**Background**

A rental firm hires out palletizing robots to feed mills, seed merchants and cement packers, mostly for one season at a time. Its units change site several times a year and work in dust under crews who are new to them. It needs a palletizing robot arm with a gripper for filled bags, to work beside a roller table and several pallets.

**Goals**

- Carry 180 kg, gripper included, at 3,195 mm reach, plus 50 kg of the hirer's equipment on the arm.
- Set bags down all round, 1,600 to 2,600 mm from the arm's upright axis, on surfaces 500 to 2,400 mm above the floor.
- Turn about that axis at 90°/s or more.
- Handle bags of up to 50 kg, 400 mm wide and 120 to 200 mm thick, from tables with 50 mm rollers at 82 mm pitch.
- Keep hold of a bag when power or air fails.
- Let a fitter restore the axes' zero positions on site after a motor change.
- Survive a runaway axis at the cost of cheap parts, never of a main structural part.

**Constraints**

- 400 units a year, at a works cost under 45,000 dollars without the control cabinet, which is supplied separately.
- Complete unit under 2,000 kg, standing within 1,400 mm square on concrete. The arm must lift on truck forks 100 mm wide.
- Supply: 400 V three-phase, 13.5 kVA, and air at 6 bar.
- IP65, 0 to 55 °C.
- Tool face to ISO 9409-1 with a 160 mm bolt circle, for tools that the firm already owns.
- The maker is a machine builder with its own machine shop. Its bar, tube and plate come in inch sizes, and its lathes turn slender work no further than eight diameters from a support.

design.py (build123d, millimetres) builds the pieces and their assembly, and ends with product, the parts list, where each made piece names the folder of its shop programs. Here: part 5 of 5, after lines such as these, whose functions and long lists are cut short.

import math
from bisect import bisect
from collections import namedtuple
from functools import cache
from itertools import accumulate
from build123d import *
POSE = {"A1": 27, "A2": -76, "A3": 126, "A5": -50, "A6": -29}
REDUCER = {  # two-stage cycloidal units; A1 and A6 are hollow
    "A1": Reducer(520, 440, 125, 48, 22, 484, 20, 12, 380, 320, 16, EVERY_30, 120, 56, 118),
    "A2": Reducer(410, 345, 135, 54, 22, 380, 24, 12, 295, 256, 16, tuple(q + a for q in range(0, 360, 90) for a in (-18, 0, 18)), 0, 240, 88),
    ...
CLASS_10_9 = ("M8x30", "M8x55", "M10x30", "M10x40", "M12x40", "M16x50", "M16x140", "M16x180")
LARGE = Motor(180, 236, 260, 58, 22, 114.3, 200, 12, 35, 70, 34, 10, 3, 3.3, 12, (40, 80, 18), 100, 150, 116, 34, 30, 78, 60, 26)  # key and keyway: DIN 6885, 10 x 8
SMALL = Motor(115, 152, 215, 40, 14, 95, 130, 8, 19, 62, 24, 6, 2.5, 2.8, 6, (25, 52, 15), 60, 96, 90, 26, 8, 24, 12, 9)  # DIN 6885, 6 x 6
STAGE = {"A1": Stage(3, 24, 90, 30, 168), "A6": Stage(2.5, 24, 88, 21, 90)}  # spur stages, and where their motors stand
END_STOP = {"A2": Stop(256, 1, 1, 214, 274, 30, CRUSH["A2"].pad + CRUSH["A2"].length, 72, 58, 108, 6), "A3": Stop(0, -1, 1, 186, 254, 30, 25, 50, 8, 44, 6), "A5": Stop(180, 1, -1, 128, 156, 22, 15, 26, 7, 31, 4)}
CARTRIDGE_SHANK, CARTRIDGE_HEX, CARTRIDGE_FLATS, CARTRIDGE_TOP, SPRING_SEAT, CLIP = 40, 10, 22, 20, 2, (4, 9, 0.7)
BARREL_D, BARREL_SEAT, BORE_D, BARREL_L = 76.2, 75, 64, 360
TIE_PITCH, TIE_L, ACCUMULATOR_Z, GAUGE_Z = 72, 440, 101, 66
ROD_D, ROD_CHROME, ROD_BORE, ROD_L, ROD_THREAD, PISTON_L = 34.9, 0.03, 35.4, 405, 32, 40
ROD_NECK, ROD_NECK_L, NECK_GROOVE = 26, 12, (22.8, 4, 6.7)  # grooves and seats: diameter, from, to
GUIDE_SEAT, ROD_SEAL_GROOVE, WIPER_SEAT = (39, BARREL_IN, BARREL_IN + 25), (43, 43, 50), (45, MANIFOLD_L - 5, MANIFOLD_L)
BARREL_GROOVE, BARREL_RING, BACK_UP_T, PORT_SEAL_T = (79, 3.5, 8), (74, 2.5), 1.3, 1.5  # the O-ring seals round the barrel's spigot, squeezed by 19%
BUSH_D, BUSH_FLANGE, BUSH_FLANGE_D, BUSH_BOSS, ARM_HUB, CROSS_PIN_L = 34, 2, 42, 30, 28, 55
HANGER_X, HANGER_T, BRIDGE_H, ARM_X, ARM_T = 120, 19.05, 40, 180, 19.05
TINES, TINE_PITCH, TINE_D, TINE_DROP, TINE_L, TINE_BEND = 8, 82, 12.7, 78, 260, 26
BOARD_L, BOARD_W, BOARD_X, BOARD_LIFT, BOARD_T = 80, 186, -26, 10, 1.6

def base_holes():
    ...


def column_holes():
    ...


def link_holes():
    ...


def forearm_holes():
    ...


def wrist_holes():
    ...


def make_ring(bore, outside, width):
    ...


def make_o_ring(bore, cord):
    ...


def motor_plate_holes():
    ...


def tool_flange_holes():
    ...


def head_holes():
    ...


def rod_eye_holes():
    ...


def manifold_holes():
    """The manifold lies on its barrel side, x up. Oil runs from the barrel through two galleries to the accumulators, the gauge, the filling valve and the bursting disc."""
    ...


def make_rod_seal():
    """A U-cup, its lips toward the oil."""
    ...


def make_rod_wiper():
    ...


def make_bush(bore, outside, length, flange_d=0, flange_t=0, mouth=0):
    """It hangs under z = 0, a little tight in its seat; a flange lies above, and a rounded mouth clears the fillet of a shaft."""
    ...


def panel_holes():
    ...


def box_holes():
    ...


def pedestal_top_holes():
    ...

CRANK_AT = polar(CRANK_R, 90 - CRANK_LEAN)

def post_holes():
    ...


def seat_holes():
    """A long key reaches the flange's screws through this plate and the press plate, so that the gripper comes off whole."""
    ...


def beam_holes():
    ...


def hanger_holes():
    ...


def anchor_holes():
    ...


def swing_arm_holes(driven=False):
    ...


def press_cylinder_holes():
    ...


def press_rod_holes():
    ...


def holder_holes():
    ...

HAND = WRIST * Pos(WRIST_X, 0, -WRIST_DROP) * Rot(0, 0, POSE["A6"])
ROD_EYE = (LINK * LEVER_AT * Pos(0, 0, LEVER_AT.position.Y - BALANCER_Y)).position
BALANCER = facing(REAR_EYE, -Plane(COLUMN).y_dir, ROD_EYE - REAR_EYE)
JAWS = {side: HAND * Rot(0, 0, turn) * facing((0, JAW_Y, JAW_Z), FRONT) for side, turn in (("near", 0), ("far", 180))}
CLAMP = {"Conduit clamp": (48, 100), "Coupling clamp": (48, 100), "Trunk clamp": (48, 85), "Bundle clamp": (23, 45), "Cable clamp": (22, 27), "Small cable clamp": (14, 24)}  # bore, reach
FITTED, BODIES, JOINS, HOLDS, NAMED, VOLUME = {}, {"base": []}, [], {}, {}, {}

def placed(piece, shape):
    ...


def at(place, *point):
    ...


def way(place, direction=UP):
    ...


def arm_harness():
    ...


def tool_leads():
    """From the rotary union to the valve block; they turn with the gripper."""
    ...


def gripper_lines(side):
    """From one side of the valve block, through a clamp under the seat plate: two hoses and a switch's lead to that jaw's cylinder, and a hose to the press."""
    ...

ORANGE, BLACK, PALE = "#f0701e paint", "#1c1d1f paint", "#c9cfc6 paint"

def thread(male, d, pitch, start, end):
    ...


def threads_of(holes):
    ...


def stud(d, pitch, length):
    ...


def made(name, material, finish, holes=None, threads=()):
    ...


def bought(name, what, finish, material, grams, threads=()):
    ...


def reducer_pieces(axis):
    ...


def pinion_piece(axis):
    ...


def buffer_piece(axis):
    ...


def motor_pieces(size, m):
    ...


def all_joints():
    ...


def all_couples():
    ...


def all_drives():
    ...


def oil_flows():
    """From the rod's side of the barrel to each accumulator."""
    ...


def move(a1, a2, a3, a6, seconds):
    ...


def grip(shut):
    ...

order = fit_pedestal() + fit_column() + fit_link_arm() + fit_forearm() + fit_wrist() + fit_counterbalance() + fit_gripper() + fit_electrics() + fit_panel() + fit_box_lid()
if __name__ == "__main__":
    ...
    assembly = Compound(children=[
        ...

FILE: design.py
        *placed("Rod seal", make_rod_seal()),  # Rod seal
        *placed("Rod wiper", make_rod_wiper()),  # Rod wiper
        *placed("Rod guide bush", make_bush(35.02, GUIDE_SEAT[0], GUIDE_SEAT[2] - GUIDE_SEAT[1])),  # Rod guide bush
        *placed("Barrel O-ring", make_o_ring(*BARREL_RING)),  # Barrel O-ring
        *placed("Back-up ring", make_ring(BARREL_SEAT, BARREL_GROOVE[0], BACK_UP_T)),  # Back-up ring
    ])

    pieces = {
        **made("Base", "ductile iron", "#4b4e52 paint", base_holes()),
        **made("Rotating column", "ductile iron", ORANGE, column_holes()),
        **made("Link arm", "ductile iron", ORANGE, link_holes()),
        **made("Forearm", "aluminium A356", ORANGE, forearm_holes()),
        **made("Wrist housing", "aluminium A356", ORANGE, wrist_holes()),
        **made("Motor plate", "aluminium 6061-T6", ORANGE, motor_plate_holes()),
        **made("Access cover", "aluminium 5052-H32", ORANGE),
        **made("Tool flange", "alloy steel 42CrMo4", "blackened steel", tool_flange_holes()),
        **made("Rating plate", "aluminium 5052-H32", "aluminium"),
        **made("Pin keeper", "steel C45", "zinc steel"),
        **made("Large keeper", "steel C45", "zinc steel"),
        **made("Small keeper", "steel C45", "zinc steel"),
        **made("A1 cable sleeve", "acetal (POM)", "black plastic"),
        **made("A6 cable sleeve", "acetal (POM)", "black plastic"),
        **made("Zeroing cartridge", "brass C360", "nickel", threads=[*stud(12, 1, 12), thread(True, 20, 1, (0, 0, CARTRIDGE_HEX + 2), (0, 0, CARTRIDGE_TOP))]),
        **made("Cartridge holder", "steel C45", "blackened steel", holder_holes()),
        **made("Gauge pin", "stainless steel 420", "stainless steel"),
        **made("Notch plug", "stainless steel 420", "stainless steel"),
        **made("Gauge spring", "stainless steel 304", "stainless steel"),
        **made("Stop rod", "alloy steel 42CrMo4", "steel"),
        **made("Stop slider", "steel C45", "blackened steel"),
        **made("A1 crush tube", "mild steel S235", "zinc steel"),
        **made("A2 crush tube", "mild steel S235", "zinc steel"),
        **made("Tail pin", "alloy steel 42CrMo4", "steel"),
        **made("Lever pin", "alloy steel 42CrMo4", "steel"),
        **made("Cylinder head", "structural steel S355", BLACK, head_holes()),
        **made("Barrel", "structural steel S355", BLACK),
        **made("Manifold", "structural steel S355", BLACK, manifold_holes()),
        **made("Piston rod", "alloy steel 42CrMo4", "chrome", threads=[thread(True, 24, 2, (0, 0, -ROD_NECK_L), (0, 0, 1 - PISTON_L)), thread(True, 24, 2, (0, 0, ROD_L), (0, 0, ROD_L + ROD_THREAD))]),
        **made("Piston", "ductile iron", "cast iron", threads=[thread(False, 24, 2, (0, 0, PISTON_L - ROD_NECK_L), (0, 0, 0))]),
        **made("Rod eye", "alloy steel 42CrMo4", BLACK, rod_eye_holes()),  # tempered to 900 MPa or more
        **made("Connector panel", "mild steel S235", "zinc steel", panel_holes()),
        **made("Board box", "aluminium 6061-T6", BLACK, box_holes()),
        **made("Box gasket", "foam", "black rubber"),  # closed-cell EPDM
        **made("Box lid", "aluminium 5052-H32", BLACK),
        **made("Resolver board", "FR4", "green plastic"),
        **made("Pedestal top", "mild steel S235", PALE, pedestal_top_holes()),
        **made("Pedestal leg", "mild steel S235", PALE),
        **made("Pedestal rail", "mild steel S235", PALE),
        **made("Pedestal sole", "mild steel S235", PALE),
        **made("Top gusset", "mild steel S235", PALE),
        **made("Foot gusset", "mild steel S235", PALE),
        **made("Gripper adapter", "aluminium 6061-T6", "aluminium"),
        **made("Gripper post", "aluminium 6061-T6", "aluminium", post_holes()),
        **made("Seat plate", "aluminium 6061-T6", "aluminium", seat_holes()),
        **made("Gripper beam", "aluminium 6061-T6", "aluminium", beam_holes()),
        **made("Gripper channel", "aluminium 6061-T6", "aluminium"),
        **made("Bearing block", "aluminium 6061-T6", "aluminium", hanger_holes()),
        **made("Cylinder anchor", "aluminium 6061-T6", "aluminium", anchor_holes()),
        **made("Swing arm", "aluminium 6061-T6", "aluminium", swing_arm_holes()),
        **made("Crank arm", "aluminium 6061-T6", "aluminium", swing_arm_holes(True)),
        **made("Jaw shaft", "stainless steel 303", "stainless steel"),
        **made("Tine bar", "stainless steel 304", "stainless steel"),
        **made("Tine", "stainless steel 304", "stainless steel"),
        **made("Side plate", "aluminium 5052-H32", "aluminium"),
        **made("Press plate", "aluminium 5052-H32", "aluminium"),
        **{name: piece for axis in REDUCER for name, piece in reducer_pieces(axis).items()},
        **motor_pieces("Large", LARGE),
        **motor_pieces("Small", SMALL),
        "A1 motor housing": motor_pieces("Large", LARGE)["Large motor housing"],
        **{name: piece for axis in STAGE for name, piece in pinion_piece(axis).items()},

        **bought("A1 tube seal", "radial lip seal 120 x 140 x 10", "black rubber", "rubber FKM", 50),
        **bought("A6 tube seal", "radial lip seal 75 x 95 x 10", "black rubber", "rubber FKM", 30),
        **bought("Oil plug", "DIN 906 taper plug M16x1.5", "zinc steel", "steel", 12, stud(16, 1.5, 10)),
        **bought("Drain plug", "DIN 906 taper plug M12x1.5 with magnet", "zinc steel", "steel", 7, stud(12, 1.5, 10)),
        **bought("Gallery plug", "DIN 906 taper plug M10x1", "zinc steel", "steel", 4, stud(10, 1, 8)),
        **bought("Core hole cap", "sealing cap for a 50 mm hole", "black rubber", "rubber NBR", 10),
        **bought("Base diamond pin", "diamond dowel pin 12 x 40, hardened and ground", "steel", "steel", 31),
        **{name: piece for axis in END_STOP for name, piece in buffer_piece(axis).items()},
        **bought("Buffer pad", "polyurethane buffer ring 44.5 x 65.5 x 8 with spigot, 95 Shore A", "black rubber", "TPU", 21),
        **bought("Cartridge cap", "protective screw cap M20x1", "stainless steel", "stainless steel", 22, [thread(False, 20, 1, (0, 0, 0), (0, 0, 12))]),
        **bought("Sealing washer", "DIN 7603 A sealing ring 6 x 10 x 1", "aluminium", "aluminium", 0.13),
        **bought("Lid spacer", "spacer ring 4.3 x 7 x 2", "stainless steel", "stainless steel", 0.38),
        **bought("Cross pin", f"ISO 8752 slotted spring pin 8 x {CROSS_PIN_L}", "blackened steel", "steel", 13),
        **bought("Pivot inner ring", PIVOT := "sealed spherical roller bearing 2210-2RS, 50 x 90 x 28, C 107 kN, with greasing groove", "steel", "steel", 400),
        **bought("Pivot outer ring", PIVOT, "steel", "steel", 330),
        **bought("Grease nipple", "DIN 71412 A grease nipple M8x1", "zinc steel", "steel", 4, stud(8, 1, 5.5)),
        **bought("Breather", "sintered breather filter M10x1", "brass", "brass", 14, stud(10, 1, 7)),
        **bought("Bursting disc", "screw-in bursting disc M10x1, 330 bar", "stainless steel", "stainless steel", 32, stud(10, 1, 9)),
        **bought("Bonded seal M10", "bonded sealing washer 10.7 x 16 x 1.5, steel with NBR lip", "zinc steel", "steel", 1.2),
        **bought("Bonded seal M18", "bonded sealing washer 18.7 x 26 x 1.5, steel with NBR lip", "zinc steel", "steel", 2.6),
        **bought("Accumulator", "diaphragm accumulator 0.95 l, 330 bar, nitrogen", BLACK, "steel", 4100, stud(18, 1.5, 14)),
        **bought("Pressure gauge", "pressure gauge 50 mm, 0 to 400 bar", "stainless steel", "stainless steel", 120, stud(10, 1, 10)),
        **bought("Filling valve", "hydraulic filling valve M10x1 with cap", "zinc steel", "steel", 50, stud(10, 1, 10)),
        **bought("Motor cable socket", "heavy-duty modular panel socket 24B, 32 contacts, 690 V, 40 A on the power contacts", "grey paint", "aluminium", 480),
        **bought("Socket hood", "rear hood for a heavy-duty socket 24B, with gasket and M50 multiple cable gland, IP65", "grey paint", "aluminium", 380),
        **bought("Rotary union rotor", UNION := "rotary union with slip ring, one air passage 10 bar, 8 ways 2 A, M12 sockets, clamp collar 75 mm, IP65", "aluminium", "aluminium", 420),
        **bought("Rotary union stator", UNION, BLACK, "aluminium", 380),
        **bought("Panel socket M12", "M12 feed-through socket", "nickel", "brass", 35, stud(16, 1.5, 14)),
        **bought("Air inlet", "push-in bulkhead fitting for 8 mm hose", "nickel", "brass", 40, stud(16, 1.5, 14)),
        **bought("Board spacer", "hexagon spacer M3 x 10, male and female", "brass", "brass", 2, [*stud(3, 0.5, 4), thread(False, 3, 0.5, (0, 0, BOARD_LIFT), (0, 0, 4))]),
        **{name: bought(name, f"hinged cable clamp {bore} mm on an M10 stem", "#8d9296 paint", "steel", 2 * (bore + reach), [thread(True, 10, 1.5, (0, 0, 7), (0, 0, -11))])[name] for name, (bore, reach) in CLAMP.items()},
        **bought("Flanged bush", "flanged plain bearing bush 30 x 34 x 20", "bronze", "sintered bronze", 35),
        **bought("Crank bush", "ISO 3547 wrapped plain bearing bush 20 x 23 x 15, PTFE-lined", "bronze", "bronze", 12),
        **bought("Anchor bush", "ISO 3547 wrapped flanged plain bearing bush 16 x 18 x 17, PTFE-lined", "bronze", "bronze", 9),
        **bought("Rod clevis pin", "clevis pin 20 x 40 with head and grooved end, hardened and ground", "zinc steel", "steel", 128),
        **bought("Rear clevis pin", "clevis pin 16 x 90 with head and groove, hardened and ground", "zinc steel", "steel", 163),
        **bought("Cylinder switch", "magnetic cylinder switch for T-slot, 24 V PNP, with clamp screw and M8 lead", "black plastic", "PA6", 3),
        "Clevis clip": {"bought": "DIN6799 12"},
        "Gauge clip": {"bought": "DIN6799 4"},
        **bought("Jaw cylinder", JAW_CYLINDER := "pneumatic cylinder ISO 15552, bore 80, stroke 64, 6 bar, with end lock 5000 N at the extended end, MP2 and ISO 8140 clevises", "aluminium", "aluminium", 3300),
        **bought("Jaw cylinder rod", JAW_CYLINDER, "chrome", "steel", 1750),
        **bought("Press cylinder", PRESS_CYLINDER := "guided pneumatic cylinder, bore 32, stroke 160", "aluminium", "aluminium", 2650, threads_of(press_cylinder_holes())),
        **bought("Press cylinder rod", PRESS_CYLINDER, "chrome", "steel", 1700, threads_of(press_rod_holes())),
        **bought("Valve block", "valve terminal 24 V 6 W, three 5/2 double-solenoid valves, check valve, regulator and pressure switch", "#dfe3e6 plastic", "aluminium", 900),
        **{name: {"bought": f"ISO4762 {name.split()[1]}" + " 10.9" * (name.split()[1] in CLASS_10_9)} for name in FITTED if name.startswith("Screw")},
        "Button screw M6x12 with thread lock": {"bought": "ISO7380 M6x12"},
        "Button screw M8x16 with thread lock": {"bought": "ISO7380 M8x16"},
        "Earth screw": {"bought": "ISO4762 M8x16"},
        "Bolt M24x60": {"bought": "ISO4017 M24x60"},
        **{name: {"bought": f"ISO7089 {name.split()[1]}"} for name in FITTED if name.startswith("Washer")},  # 300 HV
        "Nut M8": {"bought": "ISO4032 M8"},
        "Nut M12": {"bought": "ISO4032 M12"},  # class 10
        "Thin nut M10": {"bought": "ISO4035 M10"},
        "Set screw M10x25 with thread lock": {"bought": "ISO4026 M10x25"},
        "Blanking screw": {"bought": "ISO7380 M10x12", "finish": "zinc steel"},
        "Tie rod": {"bought": f"ROD M12x{TIE_L} 10.9"},
        "Base pin": {"bought": "ISO2338 12x40"},
        "Flange dowel": {"bought": "ISO2338 10x24"},
        **bought("Cable gland", "EMC cable gland M12x1.5, IP68, its spring earths the screen all round", "nickel", "brass", 16, stud(12, 1.5, 8)),
        **bought("Piston seal", "hydraulic piston seal 64 x 53 x 6.2, polyurethane slide ring with NBR energiser, 400 bar", "black rubber", "TPU", 8),
        "Piston guide ring": {"bought": "guide band 9.5 x 1.5, bronze-filled PTFE, cut to length", "finish": "brown plastic", "material": "PTFE", "grams": 8, "flexible": True},
        "Piston O-ring": {"bought": "ORING 23x2"},
        **bought("Rod seal", "hydraulic rod lip seal (U-cup) 35 x 43 x 6, polyurethane, 400 bar", "black rubber", "TPU", 3),
        **bought("Rod wiper", "press-in rod wiper 35 x 45 x 5/8 with a polyurethane lip", "black rubber", "TPU", 6),
        **bought("Rod guide bush", "ISO 3547 wrapped plain bearing bush 35 x 39 x 25, PTFE-lined", "bronze", "bronze", 45),
        "Barrel O-ring": {"bought": "ORING {}x{}".format(*BARREL_RING)},
        **bought("Back-up ring", "back-up ring 75 x 79 x 1.3, NBR 90 Shore A", "black rubber", "rubber NBR", 0.8),
    }

    product = {
        "name": "five-axis palletizing industrial robot arm with bag gripper",
        "yearly": 400,
        "pieces": pieces,
        "bodies": BODIES,
        "joins": JOINS,
        "joints": all_joints(),
        "loops": [
            {"between": ["balancer rod", "link arm"], "at": list(ROD_EYE), "axis": way(BALANCER)},
            *[{"between": [f"{side} rod", f"{side} jaw"], "at": at(jaw, *CRANK_AT, ARM_X), "axis": way(jaw)} for side, jaw in JAWS.items()],
        ],
        "couples": all_couples(),
        "followers": [{"joint": "drag stop", "between": ["Stop slider-1", "Rotating column-1"], "pushed": True}],
        "drives": all_drives(),
        "tools": [{"on": "Tool flange-1", "at": at(HAND), "payload_kg": 180}],
        "harnesses": [arm_harness(), tool_leads(), *map(gripper_lines, JAWS)],
        "carries": [{"on": [f"Tine-{k}" for k in range(1, 2 * TINES + 1)], "newtons": 500}],  # a bag of 50 kg
        "order": order,  # filling with oil, charging the counterbalance and zeroing follow
        "show": [move(27, -58, 118, -29, 0.8), grip(False), move(-20, -92, 112, 20, 1), move(-95, -35, 100, 95, 1.2), grip(True), move(-40, -85, 105, 40, 1.1), move(*[POSE[a] for a in ("A1", "A2", "A3", "A6")], 1.1)],
        "tolerances": {
            name: {"general": "ISO 2768-mK", "features": [{"at": at(pin.place, 0, 0, -10), "size": "H7", "position": zone} for pin in holes["pins"]]}
            for name, holes, zone in (("Base", base_holes(), 0.1), ("Pedestal top", pedestal_top_holes(), 0.16))
        }
        | {"Piston rod": {"general": "ISO 2768-mK", "features": [{"at": [ROD_D / 2, 0, ROD_L / 2], "size": "js5", "ra": 0.2}]}},  # as ground, under the chrome
        "stands": False,
        "mounted": [f"Pedestal sole-{k}" for k in range(1, 5)],
        # The watts are the cabinet's 13.5 kVA; motors, reducers, plugs and boxes are sealed to IP65, and the castings round them drain.
        "spec": {"grams": 1_703_000, "volts": 400, "watts": 13500, "ip": 65, "ambient": 55, "mates": [["Tool flange-1", "PCD 160"]], "loads": [{"in": "Barrel-1", "bar": 330}], "flows": oil_flows()},
    }
